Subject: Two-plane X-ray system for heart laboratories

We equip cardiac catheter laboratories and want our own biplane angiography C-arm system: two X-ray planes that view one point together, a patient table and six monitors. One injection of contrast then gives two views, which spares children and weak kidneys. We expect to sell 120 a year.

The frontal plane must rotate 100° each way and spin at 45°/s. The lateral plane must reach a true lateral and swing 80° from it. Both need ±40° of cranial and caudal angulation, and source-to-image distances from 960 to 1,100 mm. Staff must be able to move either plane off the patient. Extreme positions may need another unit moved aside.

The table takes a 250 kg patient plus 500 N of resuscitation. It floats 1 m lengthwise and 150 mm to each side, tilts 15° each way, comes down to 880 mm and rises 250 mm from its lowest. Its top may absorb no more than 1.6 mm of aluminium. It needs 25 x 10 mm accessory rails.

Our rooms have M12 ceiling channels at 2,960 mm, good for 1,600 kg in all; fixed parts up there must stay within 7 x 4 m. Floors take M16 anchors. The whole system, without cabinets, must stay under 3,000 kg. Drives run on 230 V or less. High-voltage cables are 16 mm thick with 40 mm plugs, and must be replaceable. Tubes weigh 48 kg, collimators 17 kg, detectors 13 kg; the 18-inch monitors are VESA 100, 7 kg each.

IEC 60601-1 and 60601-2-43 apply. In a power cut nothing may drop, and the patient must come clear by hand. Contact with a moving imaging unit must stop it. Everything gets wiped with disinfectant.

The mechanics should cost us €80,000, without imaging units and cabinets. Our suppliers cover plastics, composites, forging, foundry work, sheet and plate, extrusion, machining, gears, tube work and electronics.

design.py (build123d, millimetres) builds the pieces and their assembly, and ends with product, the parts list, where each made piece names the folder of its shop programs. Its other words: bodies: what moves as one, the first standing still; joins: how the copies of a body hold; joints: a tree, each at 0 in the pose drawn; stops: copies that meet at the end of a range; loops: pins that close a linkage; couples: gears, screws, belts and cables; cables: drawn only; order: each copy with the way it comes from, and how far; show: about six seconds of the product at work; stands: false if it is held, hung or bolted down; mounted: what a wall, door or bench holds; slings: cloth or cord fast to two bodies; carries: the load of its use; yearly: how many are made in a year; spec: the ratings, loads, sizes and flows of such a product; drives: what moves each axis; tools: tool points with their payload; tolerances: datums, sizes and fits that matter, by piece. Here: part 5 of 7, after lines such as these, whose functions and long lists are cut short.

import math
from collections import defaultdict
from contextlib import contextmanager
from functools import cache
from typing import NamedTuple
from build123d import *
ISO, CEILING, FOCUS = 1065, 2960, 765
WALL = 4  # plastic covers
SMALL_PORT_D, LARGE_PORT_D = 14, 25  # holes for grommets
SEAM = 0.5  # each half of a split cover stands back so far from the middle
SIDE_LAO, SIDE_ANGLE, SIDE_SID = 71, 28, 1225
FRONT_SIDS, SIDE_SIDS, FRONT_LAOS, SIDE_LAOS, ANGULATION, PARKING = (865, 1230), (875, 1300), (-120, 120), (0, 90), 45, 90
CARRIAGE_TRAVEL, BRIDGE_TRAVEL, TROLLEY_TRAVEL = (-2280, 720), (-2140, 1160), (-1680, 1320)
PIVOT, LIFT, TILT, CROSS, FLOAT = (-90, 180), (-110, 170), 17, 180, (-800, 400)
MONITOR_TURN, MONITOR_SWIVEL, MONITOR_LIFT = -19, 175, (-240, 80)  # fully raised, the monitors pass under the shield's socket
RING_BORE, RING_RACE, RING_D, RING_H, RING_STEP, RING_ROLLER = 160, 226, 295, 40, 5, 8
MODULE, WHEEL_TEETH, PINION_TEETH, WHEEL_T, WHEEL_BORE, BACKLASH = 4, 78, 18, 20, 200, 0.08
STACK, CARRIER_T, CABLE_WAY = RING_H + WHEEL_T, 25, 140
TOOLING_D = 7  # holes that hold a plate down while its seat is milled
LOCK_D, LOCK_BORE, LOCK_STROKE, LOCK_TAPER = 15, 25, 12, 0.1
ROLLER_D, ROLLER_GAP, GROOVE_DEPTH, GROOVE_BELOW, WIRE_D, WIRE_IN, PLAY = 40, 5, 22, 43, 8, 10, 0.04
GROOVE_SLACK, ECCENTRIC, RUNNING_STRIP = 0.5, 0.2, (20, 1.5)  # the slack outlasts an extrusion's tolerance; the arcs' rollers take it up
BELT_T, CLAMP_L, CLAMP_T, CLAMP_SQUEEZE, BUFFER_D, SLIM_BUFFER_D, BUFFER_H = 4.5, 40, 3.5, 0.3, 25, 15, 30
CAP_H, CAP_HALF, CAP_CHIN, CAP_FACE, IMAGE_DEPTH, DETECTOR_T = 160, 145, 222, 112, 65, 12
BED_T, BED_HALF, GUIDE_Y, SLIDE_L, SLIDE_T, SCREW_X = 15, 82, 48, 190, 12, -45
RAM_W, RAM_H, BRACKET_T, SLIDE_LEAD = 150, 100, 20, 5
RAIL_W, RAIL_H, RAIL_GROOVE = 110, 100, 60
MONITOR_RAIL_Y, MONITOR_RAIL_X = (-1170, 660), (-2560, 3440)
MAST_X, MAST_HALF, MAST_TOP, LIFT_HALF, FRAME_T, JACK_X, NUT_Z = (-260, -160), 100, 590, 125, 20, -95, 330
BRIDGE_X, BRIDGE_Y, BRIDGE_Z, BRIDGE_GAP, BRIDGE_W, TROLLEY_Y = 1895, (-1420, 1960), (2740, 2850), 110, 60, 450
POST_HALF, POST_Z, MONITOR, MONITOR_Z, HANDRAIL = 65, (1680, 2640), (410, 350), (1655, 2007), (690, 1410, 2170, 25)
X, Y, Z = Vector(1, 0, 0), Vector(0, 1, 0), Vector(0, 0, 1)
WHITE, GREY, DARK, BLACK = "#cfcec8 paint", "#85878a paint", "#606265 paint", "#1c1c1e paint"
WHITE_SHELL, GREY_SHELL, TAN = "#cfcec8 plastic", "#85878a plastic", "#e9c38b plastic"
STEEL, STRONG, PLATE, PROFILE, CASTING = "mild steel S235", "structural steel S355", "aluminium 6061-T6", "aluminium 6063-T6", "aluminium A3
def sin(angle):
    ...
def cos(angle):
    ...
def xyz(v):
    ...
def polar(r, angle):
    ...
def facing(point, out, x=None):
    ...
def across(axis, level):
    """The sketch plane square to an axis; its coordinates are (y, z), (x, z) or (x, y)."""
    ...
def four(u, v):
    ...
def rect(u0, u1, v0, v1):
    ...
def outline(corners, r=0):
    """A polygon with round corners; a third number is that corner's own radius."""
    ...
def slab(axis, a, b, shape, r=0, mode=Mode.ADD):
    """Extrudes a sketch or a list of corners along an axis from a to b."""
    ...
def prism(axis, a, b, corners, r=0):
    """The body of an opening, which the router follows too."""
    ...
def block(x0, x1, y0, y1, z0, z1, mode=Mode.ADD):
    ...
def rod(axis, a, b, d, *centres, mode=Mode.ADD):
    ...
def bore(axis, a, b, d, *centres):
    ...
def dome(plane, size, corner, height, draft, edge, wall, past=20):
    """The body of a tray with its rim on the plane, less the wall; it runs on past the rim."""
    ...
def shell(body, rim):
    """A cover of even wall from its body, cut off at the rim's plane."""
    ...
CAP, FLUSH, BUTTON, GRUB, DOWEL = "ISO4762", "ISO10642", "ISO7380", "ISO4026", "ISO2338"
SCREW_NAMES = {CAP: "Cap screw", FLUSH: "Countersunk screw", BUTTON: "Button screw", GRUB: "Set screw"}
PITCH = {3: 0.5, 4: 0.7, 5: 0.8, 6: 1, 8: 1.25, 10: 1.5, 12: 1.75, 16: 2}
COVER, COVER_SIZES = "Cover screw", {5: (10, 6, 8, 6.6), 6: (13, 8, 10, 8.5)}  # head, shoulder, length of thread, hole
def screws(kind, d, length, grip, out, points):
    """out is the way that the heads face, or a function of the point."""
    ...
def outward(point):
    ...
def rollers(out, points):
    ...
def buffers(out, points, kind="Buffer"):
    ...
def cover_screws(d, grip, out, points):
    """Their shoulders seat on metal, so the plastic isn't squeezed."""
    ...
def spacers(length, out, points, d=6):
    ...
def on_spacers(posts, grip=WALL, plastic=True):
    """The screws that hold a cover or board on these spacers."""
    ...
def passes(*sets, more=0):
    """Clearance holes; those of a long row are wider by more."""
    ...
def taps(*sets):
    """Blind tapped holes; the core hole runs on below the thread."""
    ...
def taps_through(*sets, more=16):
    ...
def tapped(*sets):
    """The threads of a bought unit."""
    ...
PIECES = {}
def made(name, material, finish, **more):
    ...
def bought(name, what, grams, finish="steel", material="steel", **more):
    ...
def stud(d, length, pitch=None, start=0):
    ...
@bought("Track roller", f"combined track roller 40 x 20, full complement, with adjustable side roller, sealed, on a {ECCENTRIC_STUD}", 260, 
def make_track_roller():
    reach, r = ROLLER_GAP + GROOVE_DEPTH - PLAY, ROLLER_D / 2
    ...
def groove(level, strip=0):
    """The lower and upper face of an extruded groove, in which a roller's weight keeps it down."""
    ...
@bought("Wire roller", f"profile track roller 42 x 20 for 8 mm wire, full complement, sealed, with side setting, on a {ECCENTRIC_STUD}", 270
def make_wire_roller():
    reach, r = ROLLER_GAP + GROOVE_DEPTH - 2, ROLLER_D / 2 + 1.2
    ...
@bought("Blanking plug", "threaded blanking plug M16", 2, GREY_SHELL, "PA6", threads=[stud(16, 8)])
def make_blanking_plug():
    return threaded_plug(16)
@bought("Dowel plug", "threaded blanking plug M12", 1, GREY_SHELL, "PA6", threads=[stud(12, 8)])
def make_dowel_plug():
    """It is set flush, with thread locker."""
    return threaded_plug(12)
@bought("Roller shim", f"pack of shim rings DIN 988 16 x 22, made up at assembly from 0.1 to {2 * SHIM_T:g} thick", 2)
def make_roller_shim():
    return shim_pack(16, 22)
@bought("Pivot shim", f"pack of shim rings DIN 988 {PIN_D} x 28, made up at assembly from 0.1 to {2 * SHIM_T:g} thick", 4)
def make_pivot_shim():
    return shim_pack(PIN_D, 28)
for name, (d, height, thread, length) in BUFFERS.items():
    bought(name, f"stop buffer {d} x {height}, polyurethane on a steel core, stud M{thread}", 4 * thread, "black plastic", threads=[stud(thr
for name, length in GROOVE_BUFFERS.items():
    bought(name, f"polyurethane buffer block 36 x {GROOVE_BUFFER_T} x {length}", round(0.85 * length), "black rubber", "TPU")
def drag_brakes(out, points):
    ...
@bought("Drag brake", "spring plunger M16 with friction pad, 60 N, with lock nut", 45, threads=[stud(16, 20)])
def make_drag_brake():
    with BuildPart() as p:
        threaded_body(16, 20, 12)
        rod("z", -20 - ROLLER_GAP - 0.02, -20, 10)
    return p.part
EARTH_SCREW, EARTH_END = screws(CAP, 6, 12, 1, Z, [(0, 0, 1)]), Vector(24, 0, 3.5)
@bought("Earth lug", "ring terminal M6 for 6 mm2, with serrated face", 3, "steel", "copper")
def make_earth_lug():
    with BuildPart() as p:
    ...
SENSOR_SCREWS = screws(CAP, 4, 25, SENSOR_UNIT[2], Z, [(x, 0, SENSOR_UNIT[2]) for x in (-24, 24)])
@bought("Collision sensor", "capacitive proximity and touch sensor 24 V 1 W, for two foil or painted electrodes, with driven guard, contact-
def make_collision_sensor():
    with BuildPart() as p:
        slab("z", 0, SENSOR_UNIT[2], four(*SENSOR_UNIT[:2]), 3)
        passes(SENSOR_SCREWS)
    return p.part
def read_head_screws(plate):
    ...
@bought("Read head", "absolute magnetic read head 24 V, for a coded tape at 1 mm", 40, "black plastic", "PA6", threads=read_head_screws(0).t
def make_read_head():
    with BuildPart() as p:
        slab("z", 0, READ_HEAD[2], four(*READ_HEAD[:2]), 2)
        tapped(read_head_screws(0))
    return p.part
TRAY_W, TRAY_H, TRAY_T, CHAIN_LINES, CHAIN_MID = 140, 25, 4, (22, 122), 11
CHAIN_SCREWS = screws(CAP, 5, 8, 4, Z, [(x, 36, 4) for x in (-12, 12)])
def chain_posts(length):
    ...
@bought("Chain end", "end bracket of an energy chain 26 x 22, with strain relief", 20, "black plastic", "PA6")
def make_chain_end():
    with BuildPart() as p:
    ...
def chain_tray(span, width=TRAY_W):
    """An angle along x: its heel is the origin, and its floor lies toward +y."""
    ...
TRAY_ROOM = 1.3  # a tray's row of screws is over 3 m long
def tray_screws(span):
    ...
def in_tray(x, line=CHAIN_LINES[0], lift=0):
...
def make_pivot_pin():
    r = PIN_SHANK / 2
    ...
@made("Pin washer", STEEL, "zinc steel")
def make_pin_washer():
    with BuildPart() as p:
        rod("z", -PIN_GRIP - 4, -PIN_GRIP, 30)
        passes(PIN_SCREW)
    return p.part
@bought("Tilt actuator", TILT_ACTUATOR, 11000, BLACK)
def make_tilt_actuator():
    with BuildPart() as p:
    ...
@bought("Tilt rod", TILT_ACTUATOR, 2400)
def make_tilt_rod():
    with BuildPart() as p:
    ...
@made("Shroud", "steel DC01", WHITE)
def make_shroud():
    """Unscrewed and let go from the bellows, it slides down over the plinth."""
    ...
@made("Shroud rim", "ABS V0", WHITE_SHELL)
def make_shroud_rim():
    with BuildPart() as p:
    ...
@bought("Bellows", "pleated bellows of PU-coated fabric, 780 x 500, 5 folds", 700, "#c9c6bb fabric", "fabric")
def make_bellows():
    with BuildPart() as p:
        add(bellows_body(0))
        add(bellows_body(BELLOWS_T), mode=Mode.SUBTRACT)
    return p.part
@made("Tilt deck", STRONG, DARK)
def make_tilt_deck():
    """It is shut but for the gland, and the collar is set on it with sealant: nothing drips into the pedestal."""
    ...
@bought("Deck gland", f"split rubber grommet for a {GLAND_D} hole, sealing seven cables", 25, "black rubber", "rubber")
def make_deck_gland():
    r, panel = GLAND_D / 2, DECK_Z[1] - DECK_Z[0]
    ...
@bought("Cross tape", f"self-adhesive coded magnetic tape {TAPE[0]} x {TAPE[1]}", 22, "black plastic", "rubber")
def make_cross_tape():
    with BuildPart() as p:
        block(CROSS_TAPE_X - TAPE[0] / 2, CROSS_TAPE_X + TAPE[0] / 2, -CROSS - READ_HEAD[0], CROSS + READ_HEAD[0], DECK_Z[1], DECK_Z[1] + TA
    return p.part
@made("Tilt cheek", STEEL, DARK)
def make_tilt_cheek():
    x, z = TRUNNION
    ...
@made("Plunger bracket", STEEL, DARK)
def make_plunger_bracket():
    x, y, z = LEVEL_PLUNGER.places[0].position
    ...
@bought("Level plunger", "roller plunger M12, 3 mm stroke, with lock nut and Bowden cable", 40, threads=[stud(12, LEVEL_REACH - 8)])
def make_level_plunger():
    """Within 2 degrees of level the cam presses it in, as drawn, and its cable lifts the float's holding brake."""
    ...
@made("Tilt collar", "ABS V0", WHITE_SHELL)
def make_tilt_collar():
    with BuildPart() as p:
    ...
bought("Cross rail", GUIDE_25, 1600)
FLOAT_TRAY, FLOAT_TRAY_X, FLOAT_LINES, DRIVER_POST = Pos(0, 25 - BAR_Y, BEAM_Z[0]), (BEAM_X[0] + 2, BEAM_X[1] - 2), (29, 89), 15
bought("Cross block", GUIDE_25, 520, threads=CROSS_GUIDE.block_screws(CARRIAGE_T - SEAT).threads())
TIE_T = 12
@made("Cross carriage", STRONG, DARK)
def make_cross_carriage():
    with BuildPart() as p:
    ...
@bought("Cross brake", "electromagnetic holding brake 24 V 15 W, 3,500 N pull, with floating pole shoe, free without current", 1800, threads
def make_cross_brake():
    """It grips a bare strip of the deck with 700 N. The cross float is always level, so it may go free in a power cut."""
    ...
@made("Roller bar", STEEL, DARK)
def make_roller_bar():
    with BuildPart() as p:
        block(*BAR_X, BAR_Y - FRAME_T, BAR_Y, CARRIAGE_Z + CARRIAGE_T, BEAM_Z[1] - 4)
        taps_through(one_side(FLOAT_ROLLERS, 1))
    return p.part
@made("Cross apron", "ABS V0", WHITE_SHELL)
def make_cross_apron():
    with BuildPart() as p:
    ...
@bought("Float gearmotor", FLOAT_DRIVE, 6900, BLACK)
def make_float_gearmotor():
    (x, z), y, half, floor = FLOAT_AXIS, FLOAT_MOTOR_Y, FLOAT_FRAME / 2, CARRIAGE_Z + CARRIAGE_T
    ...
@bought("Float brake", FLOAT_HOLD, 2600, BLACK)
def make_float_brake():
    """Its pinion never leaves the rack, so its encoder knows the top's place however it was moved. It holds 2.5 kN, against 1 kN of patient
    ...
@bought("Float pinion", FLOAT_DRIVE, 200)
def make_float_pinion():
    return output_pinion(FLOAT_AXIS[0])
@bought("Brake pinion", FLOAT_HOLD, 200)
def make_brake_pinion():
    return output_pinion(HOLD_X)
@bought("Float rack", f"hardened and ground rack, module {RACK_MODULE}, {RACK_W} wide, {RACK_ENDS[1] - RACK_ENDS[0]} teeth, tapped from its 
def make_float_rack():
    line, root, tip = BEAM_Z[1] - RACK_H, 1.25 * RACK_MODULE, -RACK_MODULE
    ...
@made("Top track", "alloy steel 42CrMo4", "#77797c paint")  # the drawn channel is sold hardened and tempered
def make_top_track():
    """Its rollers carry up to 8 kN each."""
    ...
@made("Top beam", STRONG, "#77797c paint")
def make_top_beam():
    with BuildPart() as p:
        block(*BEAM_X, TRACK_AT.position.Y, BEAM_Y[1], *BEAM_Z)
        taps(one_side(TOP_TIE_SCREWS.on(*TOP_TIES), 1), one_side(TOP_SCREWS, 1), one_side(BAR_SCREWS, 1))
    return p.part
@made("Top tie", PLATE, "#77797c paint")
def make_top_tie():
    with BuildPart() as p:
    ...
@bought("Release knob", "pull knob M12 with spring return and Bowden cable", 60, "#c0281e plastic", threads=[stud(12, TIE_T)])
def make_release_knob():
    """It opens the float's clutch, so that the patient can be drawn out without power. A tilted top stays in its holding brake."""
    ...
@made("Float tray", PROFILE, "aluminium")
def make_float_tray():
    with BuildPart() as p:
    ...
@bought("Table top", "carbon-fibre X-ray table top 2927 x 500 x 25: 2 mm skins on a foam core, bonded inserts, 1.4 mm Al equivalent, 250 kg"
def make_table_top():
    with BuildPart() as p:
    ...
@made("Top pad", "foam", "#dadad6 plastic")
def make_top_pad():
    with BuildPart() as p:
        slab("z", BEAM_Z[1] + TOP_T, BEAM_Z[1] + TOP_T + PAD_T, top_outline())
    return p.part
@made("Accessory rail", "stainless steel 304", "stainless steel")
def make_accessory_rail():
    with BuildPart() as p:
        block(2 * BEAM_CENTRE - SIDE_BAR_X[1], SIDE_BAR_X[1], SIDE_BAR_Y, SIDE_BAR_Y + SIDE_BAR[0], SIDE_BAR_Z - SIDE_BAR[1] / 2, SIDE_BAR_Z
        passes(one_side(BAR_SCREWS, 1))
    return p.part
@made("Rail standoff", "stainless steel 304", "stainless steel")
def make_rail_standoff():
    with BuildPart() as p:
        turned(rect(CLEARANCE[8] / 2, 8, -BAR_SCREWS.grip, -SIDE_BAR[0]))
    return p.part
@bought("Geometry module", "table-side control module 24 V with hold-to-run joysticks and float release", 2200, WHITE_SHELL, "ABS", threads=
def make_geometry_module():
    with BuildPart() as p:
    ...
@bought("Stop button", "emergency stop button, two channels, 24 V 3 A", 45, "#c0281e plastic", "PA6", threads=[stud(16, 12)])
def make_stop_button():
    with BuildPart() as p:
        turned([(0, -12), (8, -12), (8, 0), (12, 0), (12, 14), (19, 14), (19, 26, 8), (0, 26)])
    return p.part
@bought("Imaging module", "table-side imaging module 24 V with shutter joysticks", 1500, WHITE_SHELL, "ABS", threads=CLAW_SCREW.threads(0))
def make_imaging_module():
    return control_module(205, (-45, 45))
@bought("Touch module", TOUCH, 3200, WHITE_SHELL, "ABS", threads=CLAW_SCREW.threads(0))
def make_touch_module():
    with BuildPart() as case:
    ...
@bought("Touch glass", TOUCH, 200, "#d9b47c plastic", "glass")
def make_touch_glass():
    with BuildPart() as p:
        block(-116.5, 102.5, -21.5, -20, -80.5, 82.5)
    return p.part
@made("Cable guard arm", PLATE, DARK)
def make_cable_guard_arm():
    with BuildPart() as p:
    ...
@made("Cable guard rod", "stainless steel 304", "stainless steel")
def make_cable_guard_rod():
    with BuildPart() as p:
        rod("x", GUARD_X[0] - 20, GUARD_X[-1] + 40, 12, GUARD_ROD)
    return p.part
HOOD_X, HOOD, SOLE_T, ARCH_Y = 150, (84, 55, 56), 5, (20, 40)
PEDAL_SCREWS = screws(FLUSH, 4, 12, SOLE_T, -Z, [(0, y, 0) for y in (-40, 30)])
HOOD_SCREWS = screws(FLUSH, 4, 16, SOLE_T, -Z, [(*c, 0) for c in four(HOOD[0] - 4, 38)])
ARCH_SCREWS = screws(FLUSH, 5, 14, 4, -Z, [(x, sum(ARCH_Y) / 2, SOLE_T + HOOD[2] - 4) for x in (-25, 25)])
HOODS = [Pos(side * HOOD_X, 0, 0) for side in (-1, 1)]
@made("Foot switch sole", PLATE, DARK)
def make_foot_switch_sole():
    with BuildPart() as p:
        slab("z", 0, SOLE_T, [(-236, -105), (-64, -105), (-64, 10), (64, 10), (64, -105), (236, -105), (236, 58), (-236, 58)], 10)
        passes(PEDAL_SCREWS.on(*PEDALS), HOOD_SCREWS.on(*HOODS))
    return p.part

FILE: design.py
@made("Pedal hood", PROFILE, WHITE)
def make_pedal_hood():
    half, depth, height = HOOD
    with BuildPart() as p:
        slab("y", -depth, depth, [(-half, SOLE_T, 1), (half, SOLE_T, 1), (half, SOLE_T + height), (-half, SOLE_T + height)], 10)
        slab("y", -depth, depth, [(8 - half, 0), (half - 8, 0), (half - 8, SOLE_T + height - 4), (8 - half, SOLE_T + height - 4)], 4, Mode.SUBTRACT)
        taps(HOOD_SCREWS)
        passes(ARCH_SCREWS)
    return p.part


@made("Foot switch arch", PLATE, WHITE)
def make_foot_switch_arch():
    z = SOLE_T + HOOD[2]
    with BuildPart() as p:
        slab("y", *ARCH_Y, [(-215, z, 0), (-62, z, 5), (-36, z + 48, 40), (36, z + 48, 40), (62, z, 5), (215, z, 0), (215, z + 18, 10), (105, z + 22, 60), (42, z + 74, 60), (-42, z + 74, 60), (-105, z + 22, 60), (-215, z + 18, 10)])
        taps_through(ARCH_SCREWS.on(*HOODS), more=12)
    return p.part


@bought("Pedal", "sealed pedal switch 24 V, IPX8", 140, "#a5a7a8 plastic", "PA6", threads=PEDAL_SCREWS.threads())
def make_pedal():
    with BuildPart() as p:
        slab("x", -20, 20, [(-98, SOLE_T, 0), (48, SOLE_T, 0), (48, SOLE_T + 38), (-98, SOLE_T + 24)], 6)
        tapped(PEDAL_SCREWS)
    return p.part


# ---------------------------------------------------------------- monitor bridge, about its own middle

RAIL_WHEEL_Z = CEILING - RAIL_H + RAIL_GROOVE
BRIDGE_H, BRIDGE_GROOVE, BRIDGE_LIP = BRIDGE_Z[1] - BRIDGE_Z[0], 55, (12, 6)
HANGERS = [Pos(0, MONITOR_RAIL_Y[0] - ROLLER_GAP, 0), Pos(0, MONITOR_RAIL_Y[1] + ROLLER_GAP, 0) * Rot(0, 0, 180)]
HANGER_TOP, HANGER_WAIST = RAIL_WHEEL_Z + 25, RAIL_WHEEL_Z  # the screws' heads stand on the waist, 30 under the ceiling
HANGER_WHEELS = rollers(Y, [(x, 0, RAIL_WHEEL_Z) for x in (-262, 262)])
HANGER_DRAG = drag_brakes(-Y, [(0, -WHEEL_BAR_T, RAIL_WHEEL_Z - 31)])
HANGER_SCREWS = screws(CAP, 10, 90, HANGER_WAIST - BRIDGE_Z[1], Z, [(side * (BRIDGE_GAP + x), -WHEEL_BAR_T / 2, HANGER_WAIST) for x in (14, 42) for side in (-1, 1)])
BRIDGE_TIES = [Pos(0, BRIDGE_Y[0], 0), Pos(0, BRIDGE_Y[1], 0) * Rot(0, 0, 180)]
BRIDGE_TIE_SCREWS = screws(CAP, 8, 35, TIE_T, -Y, [(side * (BRIDGE_GAP + 12), -TIE_T, z) for z in (BRIDGE_Z[0] + 16, BRIDGE_Z[1] - 16) for side in (-1, 1)])
TROLLEY_HALF, TROLLEY_X = TROLLEY_Y + TROLLEY_TRAVEL[0] - BRIDGE_Y[0] - BUFFER_H, BRIDGE_GAP - ROLLER_GAP
BRIDGE_BUFFERS = buffers(Y, [(side * (TROLLEY_X - FRAME_T / 2), 0, BRIDGE_Z[0] + BRIDGE_GROOVE) for side in (-1, 1)])
BRIDGE_TRAY, TROLLEY_DRIVER_Y = Pos(BRIDGE_GAP + BRIDGE_W, 0, BRIDGE_Z[1] - TRAY_H - 1) * Rot(0, 0, -90), -60  # behind the foot beam, where x runs toward the operator
BRIDGE_TRAY_X = (-TROLLEY_Y - TROLLEY_TRAVEL[1] - TROLLEY_DRIVER_Y - 40, -BRIDGE_Y[0] - 10)
BRIDGE_CHAIN = in_tray(-TROLLEY_Y - sum(TROLLEY_TRAVEL) / 2 - TROLLEY_DRIVER_Y)
BRIDGE_DRIVER = Pos(DRIVER_X, MONITOR_RAIL_Y[1] - RAIL_W - CHAIN_LINES[1], BRIDGE_Z[1] + DRIVER_POST) * Rot(0, 0, 180)
SHIELD_Y, SHIELD_Z, SHIELD_T = -120, 2500, 25
SHIELD_SCREWS, SHIELD_TOP_SCREWS = (screws(CAP, 8, length, SHIELD_T, -X, [(-BRIDGE_GAP - BRIDGE_W - SHIELD_T, SHIELD_Y + y, BRIDGE_Z[0] + z) for y in (-30, 30) for z in rows])
                                    for length, rows in ((35, (20, 55)), (45, (89,))))
SOCKET_SCREWS = screws(CAP, 8, 45, SHIELD_T, X, [(-BRIDGE_GAP - BRIDGE_W, SHIELD_Y + y, SHIELD_Z + z) for y, z in four(25, 30)])
BRIDGE_EARTH = Pos(DRIVER_X, BRIDGE_DRIVER.position.Y - 170, BRIDGE_Z[1]) * Rot(0, 0, 90)


def bridge_beam(side):
    section = outline([(side * u, BRIDGE_Z[0] + v) for u, v in rect(BRIDGE_GAP, BRIDGE_GAP + BRIDGE_W, 0, BRIDGE_H)], 3)
    with BuildPart() as p:
        slab("y", *BRIDGE_Y, section)
        lips = BRIDGE_GAP - BRIDGE_LIP[0], BRIDGE_GAP + BRIDGE_W + (BRIDGE_LIP[0] if side < 0 else -4)  # the tray takes the place of the foot beam's outer lip
        block(*[side * u for u in lips], *BRIDGE_Y, BRIDGE_Z[1] - BRIDGE_LIP[1], BRIDGE_Z[1])
        block(0, side * (BRIDGE_GAP + GROOVE_DEPTH), *BRIDGE_Y, *groove(BRIDGE_Z[0] + BRIDGE_GROOVE), Mode.SUBTRACT)
        slab("y", *BRIDGE_Y, [(side * u, BRIDGE_Z[0] + v) for u, v in rect(BRIDGE_GAP + 32, BRIDGE_GAP + BRIDGE_W - 10, 10, BRIDGE_H - 34)], 3, Mode.SUBTRACT)
        taps(HANGER_SCREWS.on(*HANGERS), BRIDGE_TIE_SCREWS.on(*BRIDGE_TIES))
        if side < 0:
            taps_through(SHIELD_SCREWS, more=0)
            taps(SHIELD_TOP_SCREWS)
        else:
            taps(tray_screws(BRIDGE_TRAY_X).on(BRIDGE_TRAY), chain_posts(DRIVER_POST).on(BRIDGE_DRIVER), EARTH_SCREW.on(BRIDGE_EARTH))
    return p.part


@made("Bridge tray", PROFILE, "#b4b6b7 paint")
def make_bridge_tray():
    with BuildPart() as p:
        chain_tray(BRIDGE_TRAY_X)
        passes(tray_screws(BRIDGE_TRAY_X), more=TRAY_ROOM)
        taps_through(CHAIN_SCREWS.on(BRIDGE_CHAIN))
    return p.part


@made("Bridge head beam", PROFILE, "#b4b6b7 paint")
def make_bridge_head_beam():
    return bridge_beam(-1)


@made("Bridge foot beam", PROFILE, "#b4b6b7 paint")
def make_bridge_foot_beam():
    return bridge_beam(1)


@made("Bridge hanger", STEEL, "#b4b6b7 paint")
def make_bridge_hanger():
    with BuildPart() as p:
        slab("y", -WHEEL_BAR_T, 0, [(-HANGER_HALF, HANGER_TOP), (-225, HANGER_TOP), (-185, HANGER_WAIST), (185, HANGER_WAIST), (225, HANGER_TOP), (HANGER_HALF, HANGER_TOP), (HANGER_HALF, BRIDGE_Z[1] + 12), (185, BRIDGE_Z[1], 0), (-185, BRIDGE_Z[1], 0), (-HANGER_HALF, BRIDGE_Z[1] + 12)], 6)
        passes(HANGER_SCREWS)
        taps_through(HANGER_WHEELS, HANGER_DRAG)
    return p.part


@made("Bridge tie", PLATE, "#c2c4c5 paint")
def make_bridge_tie():
    (low, top), (lip, thick), half, inner = BRIDGE_Z, BRIDGE_LIP, BRIDGE_GAP + BRIDGE_W, BRIDGE_GAP - 4
    side = [(half, low), (half, top - 3 * thick), (half + lip, top - thick), (half + lip, top), (inner - lip, top), (inner - lip, top - thick), (inner, top - 3 * thick), (inner, top - 34)]
    with BuildPart() as p:
        slab("y", -TIE_T, 0, side + [(-x, z) for x, z in side[::-1]], 3)
        passes(BRIDGE_TIE_SCREWS)
        taps_through(BRIDGE_BUFFERS)
    return p.part


@made("Shield hanger", STRONG, "#c2c4c5 paint")
def make_shield_hanger():
    """A shield on its arm bends it with 300 N m: 35 MPa at the holes, and 0.14 degrees."""
    x = -BRIDGE_GAP - BRIDGE_W
    with BuildPart() as p:
        slab("x", x - SHIELD_T, x, rect(SHIELD_Y - 50, SHIELD_Y + 50, SHIELD_Z - 45, BRIDGE_Z[1] - BRIDGE_LIP[1] - 1), 8)
        passes(SHIELD_SCREWS, SHIELD_TOP_SCREWS, SOCKET_SCREWS)
    return p.part


SOCKET = "ceiling socket for a radiation shield's arm, with spigot and protective cap"
SOCKET_AXIS = (-BRIDGE_GAP - BRIDGE_W - SHIELD_T - 50, SHIELD_Y)

@bought("Shield socket", SOCKET, 3200, "#c2c4c5 paint", "aluminium", threads=SOCKET_SCREWS.threads())
def make_shield_socket():
    x, y = SOCKET_AXIS
    with BuildPart() as p:
        slab("z", SHIELD_Z - 45, SHIELD_Z + 45, rect(x - 42, x + 50, y - 42, y + 42), 6)
        rod("z", SHIELD_Z + 45, SHIELD_Z + 125, 40, SOCKET_AXIS)
        tapped(SOCKET_SCREWS)
    return p.part


@bought("Socket cap", SOCKET, 30, "#e8b423 plastic", "PP")
def make_socket_cap():
    with BuildPart() as p:
        rod("z", SHIELD_Z - 92, SHIELD_Z - 45, 40, SOCKET_AXIS)
        fillet(p.edges().group_by(Axis.Z)[0], 14)
    return p.part


# ---------------------------------------------------------------- trolley and column, about the column's axis

TROLLEY_Z = POST_Z[1] + FRAME_T + RING_H
TROLLEY_RING = facing((0, 0, TROLLEY_Z - RING_H), Z, X)
TROLLEY_WHEELS = rollers(lambda p: X if p.X > 0 else -X, [(x, y, BRIDGE_Z[0] + BRIDGE_GROOVE) for x, y in four(TROLLEY_X, TROLLEY_HALF - 26)])
TROLLEY_DRAG, SWIVEL_DRAG = drag_brakes(-X, [(TROLLEY_X - FRAME_T, 0, BRIDGE_Z[0] + 20)]), drag_brakes(-Z, [(0, -121.5, POST_Z[1])])
SWIVEL_STOP_R = (RING_D + SLIM_BUFFER_D) / 2 + 2  # close to the ring, so that it passes the shield's hanger at any swivel
TROLLEY_STOP_R = math.sqrt(SLIM_BUFFER_D ** 2 - (SWIVEL_STOP_R * sin(MONITOR_SWIVEL)) ** 2) - SWIVEL_STOP_R * cos(MONITOR_SWIVEL)
SWIVEL_STOP = buffers(Z, [(*polar(SWIVEL_STOP_R, 90), POST_Z[1] + FRAME_T)], "Slim buffer")
TROLLEY_STOP = buffers(-Z, [(*polar(TROLLEY_STOP_R, 270), TROLLEY_Z)], "Slim buffer")
POST_SCREWS = screws(FLUSH, 10, 50, FRAME_T, Z, [(*c, POST_Z[1] + FRAME_T) for c in four(40, 40)])
HOIST_SCREWS = screws(FLUSH, 6, 35, FRAME_T, Z, [(*c, POST_Z[1] + FRAME_T) for c in four(12, 12)])
TROLLEY_DRIVER, TROLLEY_PORT = BRIDGE_TRAY * in_tray(-TROLLEY_DRIVER_Y, CHAIN_LINES[1], 1), 100
TROLLEY_TOP, TRUNK_Y, GUIDE_POST = TROLLEY_Z + FRAME_T, 40.5, 46
TRUNK_CLAMP, TRUNK_CLAMPS = (8, 26, 18), [Pos(x, TROLLEY_PORT, TROLLEY_TOP) for x in (TROLLEY_X - FRAME_T - 17, TROLLEY_X + 30)]
TRUNK_CLAMP_SCREWS = screws(FLUSH, 5, 30, TRUNK_CLAMP[2], Z, [(0, y, TRUNK_CLAMP[2]) for y in (-19, 19)])
GUIDE_AT = Pos(0, 0, TROLLEY_TOP + GUIDE_POST) * Rot(0, 0, -45)
GUIDE_POSTS = spacers(GUIDE_POST, Z, [(x, 0, -GUIDE_POST) for x in (-86, 86)])
GUIDE_SCREWS = screws(CAP, 6, 25, TIE_T, Z, [(at.position.X, 0, TIE_T) for at in GUIDE_POSTS.places])
CABLE_PLATE_SCREWS = screws(CAP, 5, 25, TIE_T, -Z, [(x, POST_HALF - 5.5, POST_Z[0] - TIE_T) for x in (-19, 19)])
TROLLEY_EARTH, HEAD_EARTH = Pos(-40, -100, TROLLEY_TOP) * Rot(0, 0, 20), Pos(-12, -52, POST_Z[1] + FRAME_T)
TROLLEY_POSTS = chain_posts(round(TROLLEY_DRIVER.position.Z - TROLLEY_Z - FRAME_T))
GROOVE_STOP_T, COLUMN_BUFFER = 10, facing((POST_HALF - GROOVE_DEPTH / 2, 0, POST_Z[0]), Z, Y)
GROOVE_STOP_SCREWS = screws(CAP, 10, 30, GROOVE_STOP_T, -Z, [(45, y, POST_Z[0] - GROOVE_STOP_T) for y in (-38, 38)])
FRAME_X, FRAME_Y, FRAME_Z = POST_HALF + ROLLER_GAP, 76, (1440, 2290)
FRAME_ROLLERS = rollers(lambda p: -X if p.X > 0 else X, [(side * FRAME_X, 0, z) for z in (1970, 2255) for side in (-1, 1)])
FRAME_FLOOR_Z = 1540
FRAME_FLOOR_SCREWS = screws(FLUSH, 8, 40, FRAME_T, lambda p: X if p.X > 0 else -X, [(x, y, FRAME_FLOOR_Z + FRAME_T / 2) for x, y in four(FRAME_X + FRAME_T, 45)])
ROD_SCREW = screws(CAP, 10, 40, FRAME_T, -Z, [(0, 0, FRAME_FLOOR_Z)])
HOIST = "self-locking screw actuator 24 V 120 W, 2,500 N, 320 mm stroke, with safety nut and end switches"
MONITOR_BAR_T, MONITOR_BOSS, MONITOR_DEPTH, VESA_PLATE = 8, 20, 62, (130, 60, 6)
MONITOR_BAR_SCREWS = screws(FLUSH, 8, 30, MONITOR_BAR_T, -Y, [(x, -FRAME_Y - MONITOR_BAR_T, z) for x, z in four(FRAME_X + FRAME_T / 2, 40)])
VESA_SCREWS = screws(FLUSH, 4, 14, VESA_PLATE[2], Y, [(x, VESA_PLATE[2], z) for x, z in four(50, 50)])  # VESA 100
VESA_PLATE_SCREWS = screws(CAP, 6, 14, MONITOR_BAR_T, Y, [(x, VESA_PLATE[2] + MONITOR_BAR_T, z) for x, z in four(115, 40)])
MONITOR_PLACES = [Pos(k * (MONITOR[0] + 1), -FRAME_Y - MONITOR_BAR_T - VESA_PLATE[2], 0) for k in (-1, 0, 1)]
MONITOR_ROWS = [Pos(0, 0, z) for z in MONITOR_Z]
HANDRAIL_Y, STAY_Z = -FRAME_Y - HANDRAIL[3] / 2, 1760
HANDRAIL_SCREWS = screws(CAP, 6, 40, HANDRAIL[3], -Y, [(side * (FRAME_X + FRAME_T / 2), -FRAME_Y - HANDRAIL[3], HANDRAIL[2]) for side in (-1, 1)])
STAY_SCREWS = screws(CAP, 6, 35, 20, -Y, [(side * (FRAME_X + FRAME_T / 2), -FRAME_Y - 20, STAY_Z) for side in (-1, 1)])
STAY_END_SCREWS = screws(BUTTON, 6, 40, HANDRAIL[3], lambda p: X if p.X > 0 else -X, [(side * (HANDRAIL[0] + HANDRAIL[3] / 2), HANDRAIL_Y + 1, STAY_Z) for side in (-1, 1)])
HEAD_COVER_SCREWS = cover_screws(5, 2 * WALL, Z, [(x, y, FRAME_Z[1] + 2 * WALL) for x, y in four(FRAME_X + FRAME_T / 2, 50)])
HEAD_COVER_RIM, NECK_COVER_RIM = Plane((0, 0, 2240), X, Z), Plane((0, 8, 2186), X, Z)
POST_WINDOW = prism("z", FRAME_Z[1] - 2, FRAME_Z[1] + 2 * WALL + 1, four(POST_HALF + 3, POST_HALF + 3), 30)
JUNCTION_SCREWS = screws(CAP, 6, 20, 6, -Z, [(x, y, FRAME_Z[0] - 6) for x, y in four(FRAME_X + FRAME_T / 2, 50)])
KEYPAD_SCREWS = screws(CAP, 4, 30, 20, Y, [(x, -FRAME_Y, STAY_Z) for x in (632, 655)])


@made("Trolley plate", STEEL, "#9b9d9f paint")
def make_trolley_plate():
    with BuildPart() as p:
        slab("z", TROLLEY_Z, TROLLEY_Z + FRAME_T, [(-160, -TROLLEY_HALF), (-40, -TROLLEY_HALF), (0, -200, 16), (40, -TROLLEY_HALF), (160, -TROLLEY_HALF), (160, TROLLEY_HALF), (-160, TROLLEY_HALF)], 30)
        slab("z", TROLLEY_Z, TROLLEY_Z + FRAME_T, rect(140, TROLLEY_DRIVER.position.X + 50, TROLLEY_DRIVER_Y - 24, TROLLEY_DRIVER_Y + 24), 8)  # it draws the cable chain
        bore("z", TROLLEY_Z, TROLLEY_Z + FRAME_T, CABLE_WAY)
        bore("z", TROLLEY_Z, TROLLEY_Z + FRAME_T, TOOLING_D, *four(60, 60)[::2])
        add(TROLLEY_RING * ring_seat(outer=True), mode=Mode.SUBTRACT)
        taps_through(outer_screws(0).on(TROLLEY_RING), TROLLEY_STOP, GUIDE_POSTS.on(GUIDE_AT))
        taps(TROLLEY_POSTS.on(TROLLEY_DRIVER), TRUNK_CLAMP_SCREWS.on(*TRUNK_CLAMPS), EARTH_SCREW.on(TROLLEY_EARTH))
    return p.part


@bought("Cable clamp", "split cable clamp for a 14 and a 4 mm cable", 12, "black plastic", "PA6")
def make_cable_clamp():
    """One on each side of the cheek holds the cables clear of its notch."""
    with BuildPart() as p:
        slab("z", 0, TRUNK_CLAMP[2], four(*TRUNK_CLAMP[:2]), 2)
        bore("x", -10, 10, 14, (0, TRUNK_CLAMP[2] / 2))
        bore("x", -10, 10, 4, (-10, TRUNK_CLAMP[2] / 2))
        passes(TRUNK_CLAMP_SCREWS)
    return p.part


@made("Cable guide", PLATE, "aluminium")
def make_cable_guide():
    """It holds the cables on the swivel's axis, so that they keep their shape down to the column's grommet, and twist over the column's length."""
    with BuildPart() as p:
        slab("z", 0, TIE_T, four(97, 21), 14)
        bore("z", 0, TIE_T, LARGE_PORT_D)
        passes(GUIDE_SCREWS)
    return p.part


@made("Cable plate", PLATE, "aluminium")
def make_cable_plate():
    """Its grommet leads the cables out of the column, into their loop behind the frame."""
    with BuildPart() as p:
        slab("z", POST_Z[0] - TIE_T, POST_Z[0], rect(-27, 27, 20, POST_HALF + 2), 5)
        bore("z", POST_Z[0] - TIE_T, POST_Z[0], LARGE_PORT_D, (0, TRUNK_Y))
        passes(CABLE_PLATE_SCREWS)
    return p.part


@bought("Head grommet", "rubber grommet for a 25 hole in a 20 wall", 7, "black rubber", "rubber")
def make_head_grommet():
    return grommet(LARGE_PORT_D, FRAME_T)


@made("Trolley cheek", STEEL, "#9b9d9f paint")
def make_trolley_cheek():
    with BuildPart() as p:
        slab("x", TROLLEY_X - FRAME_T, TROLLEY_X, [(-TROLLEY_HALF, TROLLEY_Z + FRAME_T, 0), (TROLLEY_HALF, TROLLEY_Z + FRAME_T, 0), (TROLLEY_HALF, BRIDGE_Z[0] + 82), (-TROLLEY_HALF, BRIDGE_Z[0] + 82)], 5)
        slab("x", TROLLEY_X - FRAME_T, TROLLEY_X, rect(TROLLEY_PORT - 22, TROLLEY_PORT + 22, TROLLEY_TOP - 10, TROLLEY_TOP + 26), 8, Mode.SUBTRACT)  # for the monitors' cable
        taps_through(right(TROLLEY_WHEELS), TROLLEY_DRAG)
    return p.part


@made("Column head", STEEL, "#c2c4c5 paint")
def make_column_head():
    with BuildPart() as p:
        rod("z", POST_Z[1], POST_Z[1] + FRAME_T, 280)
        slab("z", POST_Z[1], POST_Z[1] + FRAME_T, rect(-22, 22, 0, SWIVEL_STOP_R + 9), 15)
        add(TROLLEY_RING * ring_seat(), mode=Mode.SUBTRACT)
        passes(inner_screws(FRAME_T).on(TROLLEY_RING), POST_SCREWS, HOIST_SCREWS)
        bore("z", POST_Z[1], POST_Z[1] + FRAME_T, LARGE_PORT_D, (0, TRUNK_Y))
        taps(EARTH_SCREW.on(HEAD_EARTH))
        taps_through(SWIVEL_STOP, SWIVEL_DRAG)
    return p.part


@made("Monitor column", PROFILE, WHITE)
def make_monitor_column():
    with BuildPart() as p:
        slab("z", *POST_Z, four(POST_HALF, POST_HALF), 30)
        slab("z", *POST_Z, four(28, 55), 12, Mode.SUBTRACT)
        bore("z", *POST_Z, 6, *four(30, POST_HALF + 1))  # flutes
        for side in (-1, 1):
            block(side * (POST_HALF - GROOVE_DEPTH), side * POST_HALF, -(ROLLER_D + GROOVE_SLACK) / 2, (ROLLER_D + GROOVE_SLACK) / 2, *POST_Z, Mode.SUBTRACT)
        taps(POST_SCREWS, GROOVE_STOP_SCREWS.on(*HALVES), CABLE_PLATE_SCREWS)
    return p.part


@made("Groove stop", STEEL, WHITE)
def make_groove_stop():
    """It shuts a groove's lower end, and catches the frame's rollers if the hoist or its screws let go."""
    with BuildPart() as p:
        slab("z", POST_Z[0] - GROOVE_STOP_T, POST_Z[0], rect(30, POST_HALF, -52, 52), 8)
        passes(GROOVE_STOP_SCREWS)
    return p.part


PISTON_Z = POST_Z[0] + 40 - MONITOR_LIFT[0]


@bought("Hoist", HOIST, 5200, BLACK, "aluminium", threads=HOIST_SCREWS.threads())
def make_hoist():
    with BuildPart() as p:
        rod("z", POST_Z[0] + 5, POST_Z[1], 52)
        bore("z", PISTON_Z + MONITOR_LIFT[0], PISTON_Z + 25 + MONITOR_LIFT[1], 36)
        bore("z", POST_Z[0], PISTON_Z, 25.06)
        tapped(HOIST_SCREWS)
    return p.part


@bought("Hoist rod", HOIST, 1100, threads=ROD_SCREW.threads())
def make_hoist_rod():
    with BuildPart() as p:
        rod("z", FRAME_FLOOR_Z + FRAME_T, PISTON_Z, 25)
        rod("z", PISTON_Z, PISTON_Z + 25, 35.9)
        tapped(ROD_SCREW)
    return p.part


def right(fasteners):
    return fasteners._replace(places=tuple(p for p in fasteners.places if p.position.X > 0))


@made("Frame cheek", PLATE, WHITE)
def make_frame_cheek():
    with BuildPart() as p:
        block(FRAME_X, FRAME_X + FRAME_T, -FRAME_Y, FRAME_Y, *FRAME_Z)
        taps_through(right(FRAME_ROLLERS))
        passes(right(FRAME_FLOOR_SCREWS))
        taps(*[right(s) for s in (MONITOR_BAR_SCREWS.on(*MONITOR_ROWS), HANDRAIL_SCREWS, STAY_SCREWS, HEAD_COVER_SCREWS, JUNCTION_SCREWS)])
    return p.part


@made("Frame left cheek", PLATE, WHITE)
def make_frame_left_cheek():
    with BuildPart() as p:
        add(make_frame_cheek().mirror(Plane.YZ))
    return p.part


@made("Frame floor", PLATE, WHITE)
def make_frame_floor():
    with BuildPart() as p:
        block(-FRAME_X, FRAME_X, -65, 65, FRAME_FLOOR_Z, FRAME_FLOOR_Z + FRAME_T)
        slab("z", FRAME_FLOOR_Z, FRAME_FLOOR_Z + FRAME_T, rect(-28, 28, 26, 80), 10, Mode.SUBTRACT)  # it clears the cables' loop at the top of the lift
        passes(ROD_SCREW)
        taps(FRAME_FLOOR_SCREWS)
    return p.part


@made("Monitor bar", STEEL, WHITE)
def make_monitor_bar():
    half = MONITOR_PLACES[-1].position.X + VESA_PLATE[0]
    with BuildPart() as p:
        slab("y", -FRAME_Y - MONITOR_BAR_T, -FRAME_Y, four(half, 65), 12)
        bore("y", -FRAME_Y - MONITOR_BAR_T, -FRAME_Y, 50, *[(at.position.X, 0) for at in MONITOR_PLACES])
        passes(MONITOR_BAR_SCREWS, VESA_PLATE_SCREWS.on(*MONITOR_PLACES))
    return p.part


@made("Monitor plate", PLATE, WHITE)
def make_monitor_plate():
    """Its screws lie clear of the column and the cheeks, so each monitor comes out forward by itself, with its plugs."""
    with BuildPart() as p:
        slab("y", 0, VESA_PLATE[2], four(*VESA_PLATE[:2]), 8)
        bore("y", 0, VESA_PLATE[2], 50)
        passes(VESA_SCREWS)
        taps_through(VESA_PLATE_SCREWS)
    return p.part


DISPLAY = "medical LCD monitor 18 inch, 1280 x 1024, 230 V 60 W, VESA 100"


@bought("Monitor", DISPLAY, 5600, "#232426 plastic", "ABS", threads=VESA_SCREWS.threads())
def make_monitor():
    back, front = -MONITOR_BOSS, -MONITOR_BOSS - MONITOR_DEPTH
    with BuildPart() as p:
        slab("y", front, back - 8, four(MONITOR[0] / 2, MONITOR[1] / 2), 6)
        fillet(p.edges().group_by(Axis.Y)[0], 3)
        slab("y", back - 8, 0, four(62, 60), 10)
        block(-181, 181, front - 1, front + 6, -139, 151, Mode.SUBTRACT)
        rod("y", front - 1, front + 2, 7, *[(60 + 16 * k, -157) for k in range(4)])
        tapped(VESA_SCREWS)
    return p.part


@bought("Monitor panel", DISPLAY, 1500, "#6f7276 plastic", "glass")
def make_monitor_panel():
    front = -MONITOR_BOSS - MONITOR_DEPTH
    with BuildPart() as p:
        block(-179.5, 179.5, front + 4, front + 6, -137.5, 149.5)
    return p.part


HANDRAIL_PATH = [(-FRAME_X + 10, HANDRAIL[2]), (-HANDRAIL[0], HANDRAIL[2]), (-HANDRAIL[0], HANDRAIL[1]), (HANDRAIL[0], HANDRAIL[1]), (HANDRAIL[0], HANDRAIL[2]), (FRAME_X - 10, HANDRAIL[2])]
HANDRAIL_BEND = 65


@made("Handrail", PROFILE, "#e2b878 paint")
def make_handrail():
    with BuildPart() as p:
        bent_rod(across("y", HANDRAIL_Y), HANDRAIL_PATH, HANDRAIL_BEND, HANDRAIL[3])
        passes(HANDRAIL_SCREWS, STAY_END_SCREWS)
    return p.part


@made("Handrail stay", PLATE, "#e2b878 paint")
def make_handrail_stay():
    half = HANDRAIL[0] - HANDRAIL[3] / 2
    with BuildPart() as p:
        block(-half, half, -FRAME_Y - 20, -FRAME_Y, STAY_Z - 10, STAY_Z + 10)
        passes(STAY_SCREWS, KEYPAD_SCREWS)
        taps(STAY_END_SCREWS)
    return p.part


@cache
def head_cover_body(wall):
    return dome(HEAD_COVER_RIM, (350, 240), 22, FRAME_Z[1] + 2 * WALL - HEAD_COVER_RIM.origin.Z, 3, 10, wall)


@cache
def neck_cover_body(wall):
    return dome(NECK_COVER_RIM, (305, 202), 22, FRAME_Z[1] + WALL - NECK_COVER_RIM.origin.Z, 3, 10, wall)


@made("Frame neck cover", "ABS V0", WHITE_SHELL)
def make_frame_neck_cover():
    with BuildPart() as p:
        shell(neck_cover_body, NECK_COVER_RIM)
        add(POST_WINDOW, mode=Mode.SUBTRACT)
        passes(HEAD_COVER_SCREWS)
    return p.part


@made("Frame head cover", "ABS V0", WHITE_SHELL)
def make_frame_head_cover():
    """One of two halves."""
    with BuildPart() as p:
        shell(head_cover_body, HEAD_COVER_RIM)
        split(bisect_by=Plane((0, SEAM, 0), z_dir=Y))
        add(POST_WINDOW, mode=Mode.SUBTRACT)
        passes(HEAD_COVER_SCREWS)
    return p.part


@bought("Junction box", "mains and video junction box for six monitors, 230 V, with 6 A fuse, earth stud and 24 V lift driver", 1800, GREY, "aluminium")
def make_junction_box():
    with BuildPart() as p:
        slab("z", FRAME_Z[0] - 6, FRAME_Z[0], rect(-98, 98, -72, 72), 5)
        slab("z", FRAME_Z[0] - 14, FRAME_Z[0] + 60, rect(-64, 64, -70, 70), 6)
        passes(JUNCTION_SCREWS)
    return p.part


@bought("Lift keypad", "up and down keypad 24 V", 450, "#a9abad plastic", "ABS", threads=KEYPAD_SCREWS.threads())
def make_lift_keypad():
    y = -FRAME_Y - 20
    with BuildPart() as p:
        slab("y", y - 40, y, rect(622, 666, 1500, STAY_Z + 22), 6)
        rod("y", y - 43, y - 40, 16, (644, STAY_Z - 10), (644, STAY_Z - 45))
        tapped(KEYPAD_SCREWS)
    return p.part


# ---------------------------------------------------------------- assembly: each copy with its place, its body and its step

PLACES, BODIES, JOINS, STEPS = defaultdict(list), defaultdict(list), [], [[]]
JOINTS, STOPS, COUPLES, DRIVES = [], [], [], []
HERE = Location()

class Link(NamedTuple):
    """A body, and a frame on it."""
    body: str
    frame: Location

    def at(self, place):
        return Link(self.body, self.frame * place)

    def carrying(self, body, place=HERE):
        return Link(body, self.frame * place)

    def point(self, *p):
        return xyz((self.frame * Pos(*p)).position)

    def way(self, v):
        return xyz(((self.frame * Pos(v)).position - self.frame.position).normalized())

    def move(self, way, travel):
        return {"from": self.way(way), "travel": travel}

    def path(self, *moves):
        return {"path": [xyz(Vector(self.way(m)) * m.length) for m in moves]}

    def turn(self, angle):
        """Fed in along its arc."""
        return {"turn": {"at": self.point(0, 0, 0), "axis": self.way(-Y), "angle": angle}}

    def add(self, name, place=HERE):
        PLACES[name].append(self.frame * place)
        BODIES[self.body].append(copy := f"{name}-{len(PLACES[name])}")
        return copy

    def put(self, name, way, travel=60, place=HERE):
        return step([self.add(name, place)], self.move(way, travel))[0]

    def fit(self, *sets, room=2, then=None):
        """Screws and studs; those that point the same way share a step. then is the rest of their way out."""
        copies = []
        for s in sets:
            if s.kind in SCREW_NAMES:
                PIECES[s.name] = {"bought": f"{s.kind} M{s.d}x{s.length:g}"}
            elif s.kind == COVER:
                bought(s.name, f"low-head shoulder screw M{s.d}, shoulder {COVER_SIZES[s.d][1]} x {s.grip:g}", s.d, "stainless steel", threads=[stud(s.d, s.length, start=s.grip)])
            elif s.kind.startswith(("Spacer", "Pillar")):
                bought_spacer(s)
            ways = defaultdict(list)
            for place in s.places:
                copies.append(self.add(s.name, place))
                ways[tuple(self.at(place).way(Z))].append(copies[-1])
            for way, together in ways.items():
                travel = s.length + room
                step(together, {"path": [xyz(Vector(way) * travel), *then["path"]]} if then else {"from": list(way), "travel": travel})
        return copies


def dowel(link, pins, *holders, room=2):
    """Each is pressed into its holder; a single holder takes them all."""
    PIECES[pins.name] = {"bought": f"{DOWEL} {pins.d}x{pins.length}"}
    for place, holder in zip(pins.places, holders * len(pins.places)):
        join("press", holder, link.at(place).put(pins.name, Z, pins.length + room))


def bought_spacer(s):
    length, d = float(s.kind.rpartition("x")[2]), min(s.d, 6)
    inside = {"male": False, "d": d, "pitch": PITCH[d], "from": (0, 0, length), "to": (0, 0, length - 2.6 * d)}
    bought(s.name, f"hexagon spacer M{s.d} x {length:g}, male and female{f' M{d}' * (d < s.d)}, zinc plated", round(0.02 * s.d ** 2 * length), "zinc steel", threads=[stud(s.d, s.length), inside])


def step(copies, *hows):
    STEPS[-1].append({"put": copies, **{word: value for how in hows for word, value in how.items()}})
    return copies


@contextmanager
def group(name, *hows):
    """What is built aside, and then goes in as one."""
    STEPS.append([])
    yield
    steps = STEPS.pop()
    STEPS[0].append({"group": name, "steps": steps})
    step(["@" + name], *hows)


def join(how, base, *others):
    JOINS.extend([other, base, how] for other in others)


# The units share their room, so some axes have their whole range only once the others stand clear
AWAY = {"lateral travel": CARRIAGE_TRAVEL[0]}
PARKED = {**AWAY, "lateral rotation": 90 - SIDE_LAO, "lateral angulation": -SIDE_ANGLE}
ASIDE = {"swivel lock": LOCK_STROKE, "stand swivel": -PARKING}
CLEAR = {"stand swivel": {"swivel lock": LOCK_STROKE, **PARKED}, "frontal rotation": PARKED, "lateral rotation": ASIDE, "lateral travel": {"monitor travel": 400},
         "lateral angulation": {"table float": FLOAT[1]}, "lateral distance": {"table lift": LIFT[0]}, "table tilt": {"table lift": LIFT[1], "table float": FLOAT[1], "monitor cross": 600},
         "table pivot": {"pivot lock": LOCK_STROKE, **AWAY}, "monitor travel": {**AWAY, **ASIDE}}


def joint(name, kind, parent, child, axis, span=None, **more):
    """The axis runs through the origin of the child's frame."""
    more.update({"after": CLEAR[name]} if name in CLEAR else {})
    JOINTS.append({"name": name, "type": kind, "on": parent.body, "moves": child.body, "at": child.point(0, 0, 0), "axis": child.way(axis), **({"range": list(span)} if span else {}), **more})


def ends(name, *pairs):
    span = next(j["range"] for j in JOINTS if j["name"] == name)
    STOPS.extend({"joint": name, "at": at, "between": list(pair)} for at, pair in zip(span, pairs))


def drive(name, by, rated, speed, overload=2, brake=True):
    """The amplifiers limit the peak to what keys, teeth and belts bear."""
    DRIVES.append({"joint": name, "by": list(by), "rated": round(rated), "peak": round(overload * rated), "speed": speed, "brake": brake})


def rotor(name, stator, axis, ratio, between, **more):
    """The motor's output turns on a hinge of its own, and follows the axis."""
    joint(f"{name} rotor", "hinge", stator, stator.carrying(f"{name} rotor"), axis)
    COUPLES.append({"follows": f"{name} rotor", "drive": name, "ratio": round(ratio, 5), "between": list(between), **more})


def about(pose, low, high):
    return low - pose, high - pose


def gearmotor(name, stator, unit, turn=0, how=None):
    shaft = stator.carrying(f"{name} rotor", Rot(0, 0, turn))
    return step([stator.add(f"{unit.name} gearmotor"), shaft.add(f"{unit.name} shaft")], how or stator.move(-Z, 60)), shaft


def slewing_ring(carrier, other, way, geared=True, **way_out):
    """The wheel and the outer ring go on the other link, whose frame is turned against the carrier's."""
    wheel = other.put("Ring wheel", way) if geared else None
    step([other.add("Ring outer"), carrier.add("Ring inner")], other.move(way, 60))
    other.fit(outer_screws(WHEEL_T if geared else 0), **way_out)
    return wheel


def swivel_drive(name, stator, unit, wheel, phase, sense, speed, **way_out):
    ratio = WHEEL_TEETH / PINION_TEETH
    with group(f"{name} drive", stator.move(-Z, 90)):
        motor, shaft = gearmotor(name, stator, unit, 180 / PINION_TEETH - phase * ratio)
        seat = shaft.at(Pos(0, 0, CARRIER_T))
        small_wheel = seat.put(unit.output.pinion, Z)
        seat.fit(unit.output.pinion_screw)
    stator.fit(unit.screws(CARRIER_T), **way_out)
    rotor(name, stator, Z, sense * ratio, (small_wheel, wheel))
    drive(name, motor, 0.95 * unit.torque * ratio, speed)


def pulley(belt, shaft, how):
    copy = step([shaft.add(f"{belt.name} pulley")], how)[0]
    shaft.fit(belt.pulley_screw)
    return copy


def thread_belt(belt, loop, bed, clamps):
    """With the clamps off, a belt can be drawn out and a new one threaded in."""
    seats = [bed.at(place) for place in clamps]
    for seat in seats:
        seat.put(f"{belt.name} comb", Z, 10)
    run, = step([bed.add(f"{belt.name} belt")], {"in_place": "threaded"})
    step([loop.add(f"{belt.name} loop")], {"in_place": "threaded"})
    for seat in seats:
        join("clamp", run, seat.put(f"{belt.name} clamp", Z, 20))
        seat.fit(belt.clamp_screws)
    return run


def groove_buffers(link, arc, name, places):
    for place in places:
        join("glue", arc, link.put(name, outward(place.position), 40, place))


def lock(name, case, parts, plate, travel):
    """Gives the bolt."""
    bolt = case.carrying(parts[1].lower())
    unit = step([case.add(parts[0]), bolt.add(parts[1])], case.move(Z, travel))
    case.fit(LOCK_SCREWS, room=travel)
    joint(name, "slide", case, bolt, Z, (0, LOCK_STROKE))
    ends(name, (unit[1], plate), unit)
    drive(name, unit, 15, 100, 1, brake=False)
    return unit[1]


def read_head(link, plate):
    link.put("Read head", Z)
    link.fit(read_head_screws(plate))


def chain_end(link, posts=None):
    link.fit(*[posts] if posts else [])
    fitting(link, "Chain end", CHAIN_SCREWS)


def board(link):
    link.fit(BOARD_SPACERS)
    link.put("Brake board", Z, 20, Pos(0, 0, 10))
    link.fit(on_spacers(BOARD_SPACERS, BOARD_T, plastic=False), room=22)


def cover(link, name, way, travel, posts, grip=WALL):
    link.fit(posts)
    copy = link.put(name, way, travel)
    link.fit(on_spacers(posts, grip))
    return copy


def fitting(link, name, fixing):
    link.put(name, Z)
    link.fit(fixing)


def cuff(link, kind="Hose cuff"):
    """Its set screw presses it against the far wall."""
    seat = link.at(Pos(CUFF_R - CUFF_D / 2 + 0.01, 0, 0))
    seat.put(kind, Z, CUFF_L + 10)
    seat.fit(CUFF_SCREW)


def hose_elbow(link, kind="Hose cuff"):
    with group(f"elbow {len(PLACES['Hose elbow']) + 1}", link.move(Z, 60)):
        link.put("Hose elbow", Z)
        link.put("Elbow cap", Z)
        link.fit(ELBOW_CAP_SCREWS, room=22)
    link.fit(ELBOW_SCREWS)
    cuff(link.at(ELBOW_CUFF), kind)


def track(link, arc, wires, half):
    """A radius gauge holds the hardened wires on their true circle until the resin has set: its bed takes out the errors of extruding and rolling.
    Heat frees a worn wire. The outer arc is too long for the router, which would cut the seats."""
    copy = link.put(arc, Z)
    for wire in wires:
        for side in (-1, 1):
            seat = link.at(Pos(0, side * (half - WIRE_IN), 0))
            resin, = step([seat.add(wire.replace("wire", "bed"))], {"in_place": "poured"})
            join("glue", resin, copy, *step([seat.add(wire)], seat.turn(130), seat.move(side * Y, 40)))
    return copy


def source(link, plane):
    with group(f"{plane} cradle", link.move(X, 60)):
        flange, plate = link.put("Cradle flange", X), link.put("Port plate", Z)
        gussets = [link.put("Cradle gusset", side * Y, place=Pos(0, 85 * side, 0)) for side in (-1, 1)]
        join("weld", flange, plate, *gussets)
        join("weld", plate, *gussets)
    link.fit(CRADLE_SCREWS)
    link.put("X-ray tube", -Z, 60)
    link.fit(TUBE_SCREWS)
    link.put("Collimator", Z, 30)
    link.fit(COLLIMATOR_SCREWS)
    link.put("Dose chamber", Z, 30)
    link.fit(CHAMBER_SCREWS)
    fitting(link.at(SOURCE_SENSOR), "Collision sensor", SENSOR_SCREWS)


def source_covers(link, plane):
    """The tube cover laps the arm's lid, so it goes on after it."""
    link.put("Tube cover", -Z, 260)
    link.fit(TUBE_COVER_SCREWS, HATCH_SCREWS)
    with group(f"{plane} collimator cover", link.move(Z, 260)):
        join("glue", link.put("Collimator cover", Z), link.put("Beam pane", -Z, 260))
    link.fit(CONE_SCREWS)


def slide_drive(name, bed, slide):
    """Rails, ball screw and servo on a bed."""
    plane, mount, ram = slide.name, bed.at(slide.servo), bed.carrying(f"{slide.name.lower()} detector", Pos(0, 0, slide.place))
    plate = bed.put(f"{plane} bed", X)
    for at in slide.rails:
        bed.put(f"{plane} guide rail", X, place=at)
    bed.fit(SMALL_GUIDE.rail_screws(slide.length).on(*slide.rails))
    mount.put("Servo bracket", -X, 30)
    mount.fit(SERVO_BRACKET_SCREWS)
    bracket = ram.put("Nut bracket", -X, 50)
    nut = step([ram.add("Ball nut")], ram.path(Z * 30, -X * 60))[0]
    ram.fit(NUT_SCREWS, then=bed.path(-X * 100))
    motor = step([mount.add("Slide servo"), bed.carrying(f"{name} rotor").add(f"{plane} ball screw")], bed.move(Z, slide.travel + 90))
    mount.fit(SERVO_SCREWS, then=bed.path(-X * 100))
    fitting(ram.at(RAM_CLIP), "Lead clip", CLIP_SCREW)
    bed.fit(slide.post)
    fitting(bed.at(slide.clip), "Lead clip", CLIP_SCREW)
    joint(name, "slide", bed, ram, Z, about(slide.sid, *slide.sids))
    ends(name, (bracket, plate), (bracket, plate))
    rotor(name, bed.at(Pos(SCREW_X, 0, 0)), Z, -360 / SLIDE_LEAD, (motor[1], nut), unit=True)
    drive(name, motor, 100 / 314 * 0.9 * 2 * math.pi / SLIDE_LEAD * 1000, 100)
    return ram


def detector_head(ram, slide):
    """The ram with its detector runs on from the rails' open end; gives the tool point."""
    plane, head = slide.name, ram.at(DETECTOR_AT[slide])
    with group(f"{plane} slide", ram.move(-Z, slide.place + SLIDE_L + 30)):
        ram.put("Slide plate", X)
        step([ram.add("Small block", at) for at in BLOCKS_AT], ram.move(-X, 30))
        ram.fit(BLOCK_SCREWS)
        ram.put(f"{plane} ram", X)
        ram.fit(RAM_SCREWS)
        ram.put("Ram lid", Z)
        ram.fit(slide.lid_screws())
        head.put(f"{plane} detector plate", -Z)
        ram.fit(slide.foot_screws())
        detector = head.put("Flat detector", -Z)
        head.fit(DETECTOR_SCREWS)
        fitting(head.at(CAP_SENSOR), "Collision sensor", SENSOR_SCREWS)
        with group(f"{plane} sensor cap", head.move(-Z, CAP_H + 10)):
            join("glue", head.put("Sensor cap", -Z), *step([head.add("Cap block", at) for at in CAP_BLOCKS], head.move(Z, 30)))
        head.fit(CAP_SCREWS)
    ram.fit(NUT_BRACKET_SCREWS, room=30)
    return {"on": detector, "at": head.point(0, 0, IMAGE_DEPTH), "payload_kg": 0}


def ceiling_rails(name, middle, faces):
    """The first rail's groove faces +y."""
    rails = [ROOM.at(Pos(middle, y, CEILING - RAIL_H) * Rot(0, 0, turn)) for y, turn in zip(faces, (0, 180))]
    return rails, [rail.put(name, -Z) for rail in rails]


def rail_stops(rails, stops):
    """Gives the first rail's two buffers."""
    found = []
    for rail, side in zip(rails, (1, -1)):
        for x, way in stops:
            seat = rail.at(rail_stop(side * x, side * way))
            seat.put("Rail stop", Z, 20)
            seat.fit(RAIL_STOP_SCREWS)
            found += seat.fit(RAIL_BUFFER)
    return found[:2]


ROOM = Link("room", HERE)
MOUNTED = []

# Lateral stand
CARRIAGE = Link("carriage", Pos(0, 0, ISO) * Rot(0, 0, 90))
OUTER = CARRIAGE.carrying("outer arc", Rot(0, SIDE_LAO - 90, 0))
INNER = OUTER.carrying("inner arc", Rot(0, 0, -SIDE_ANGLE))
LATERAL_BED = INNER.at(SIDE_SLIDE)
HANGER = CARRIAGE.carrying("hose hanger")
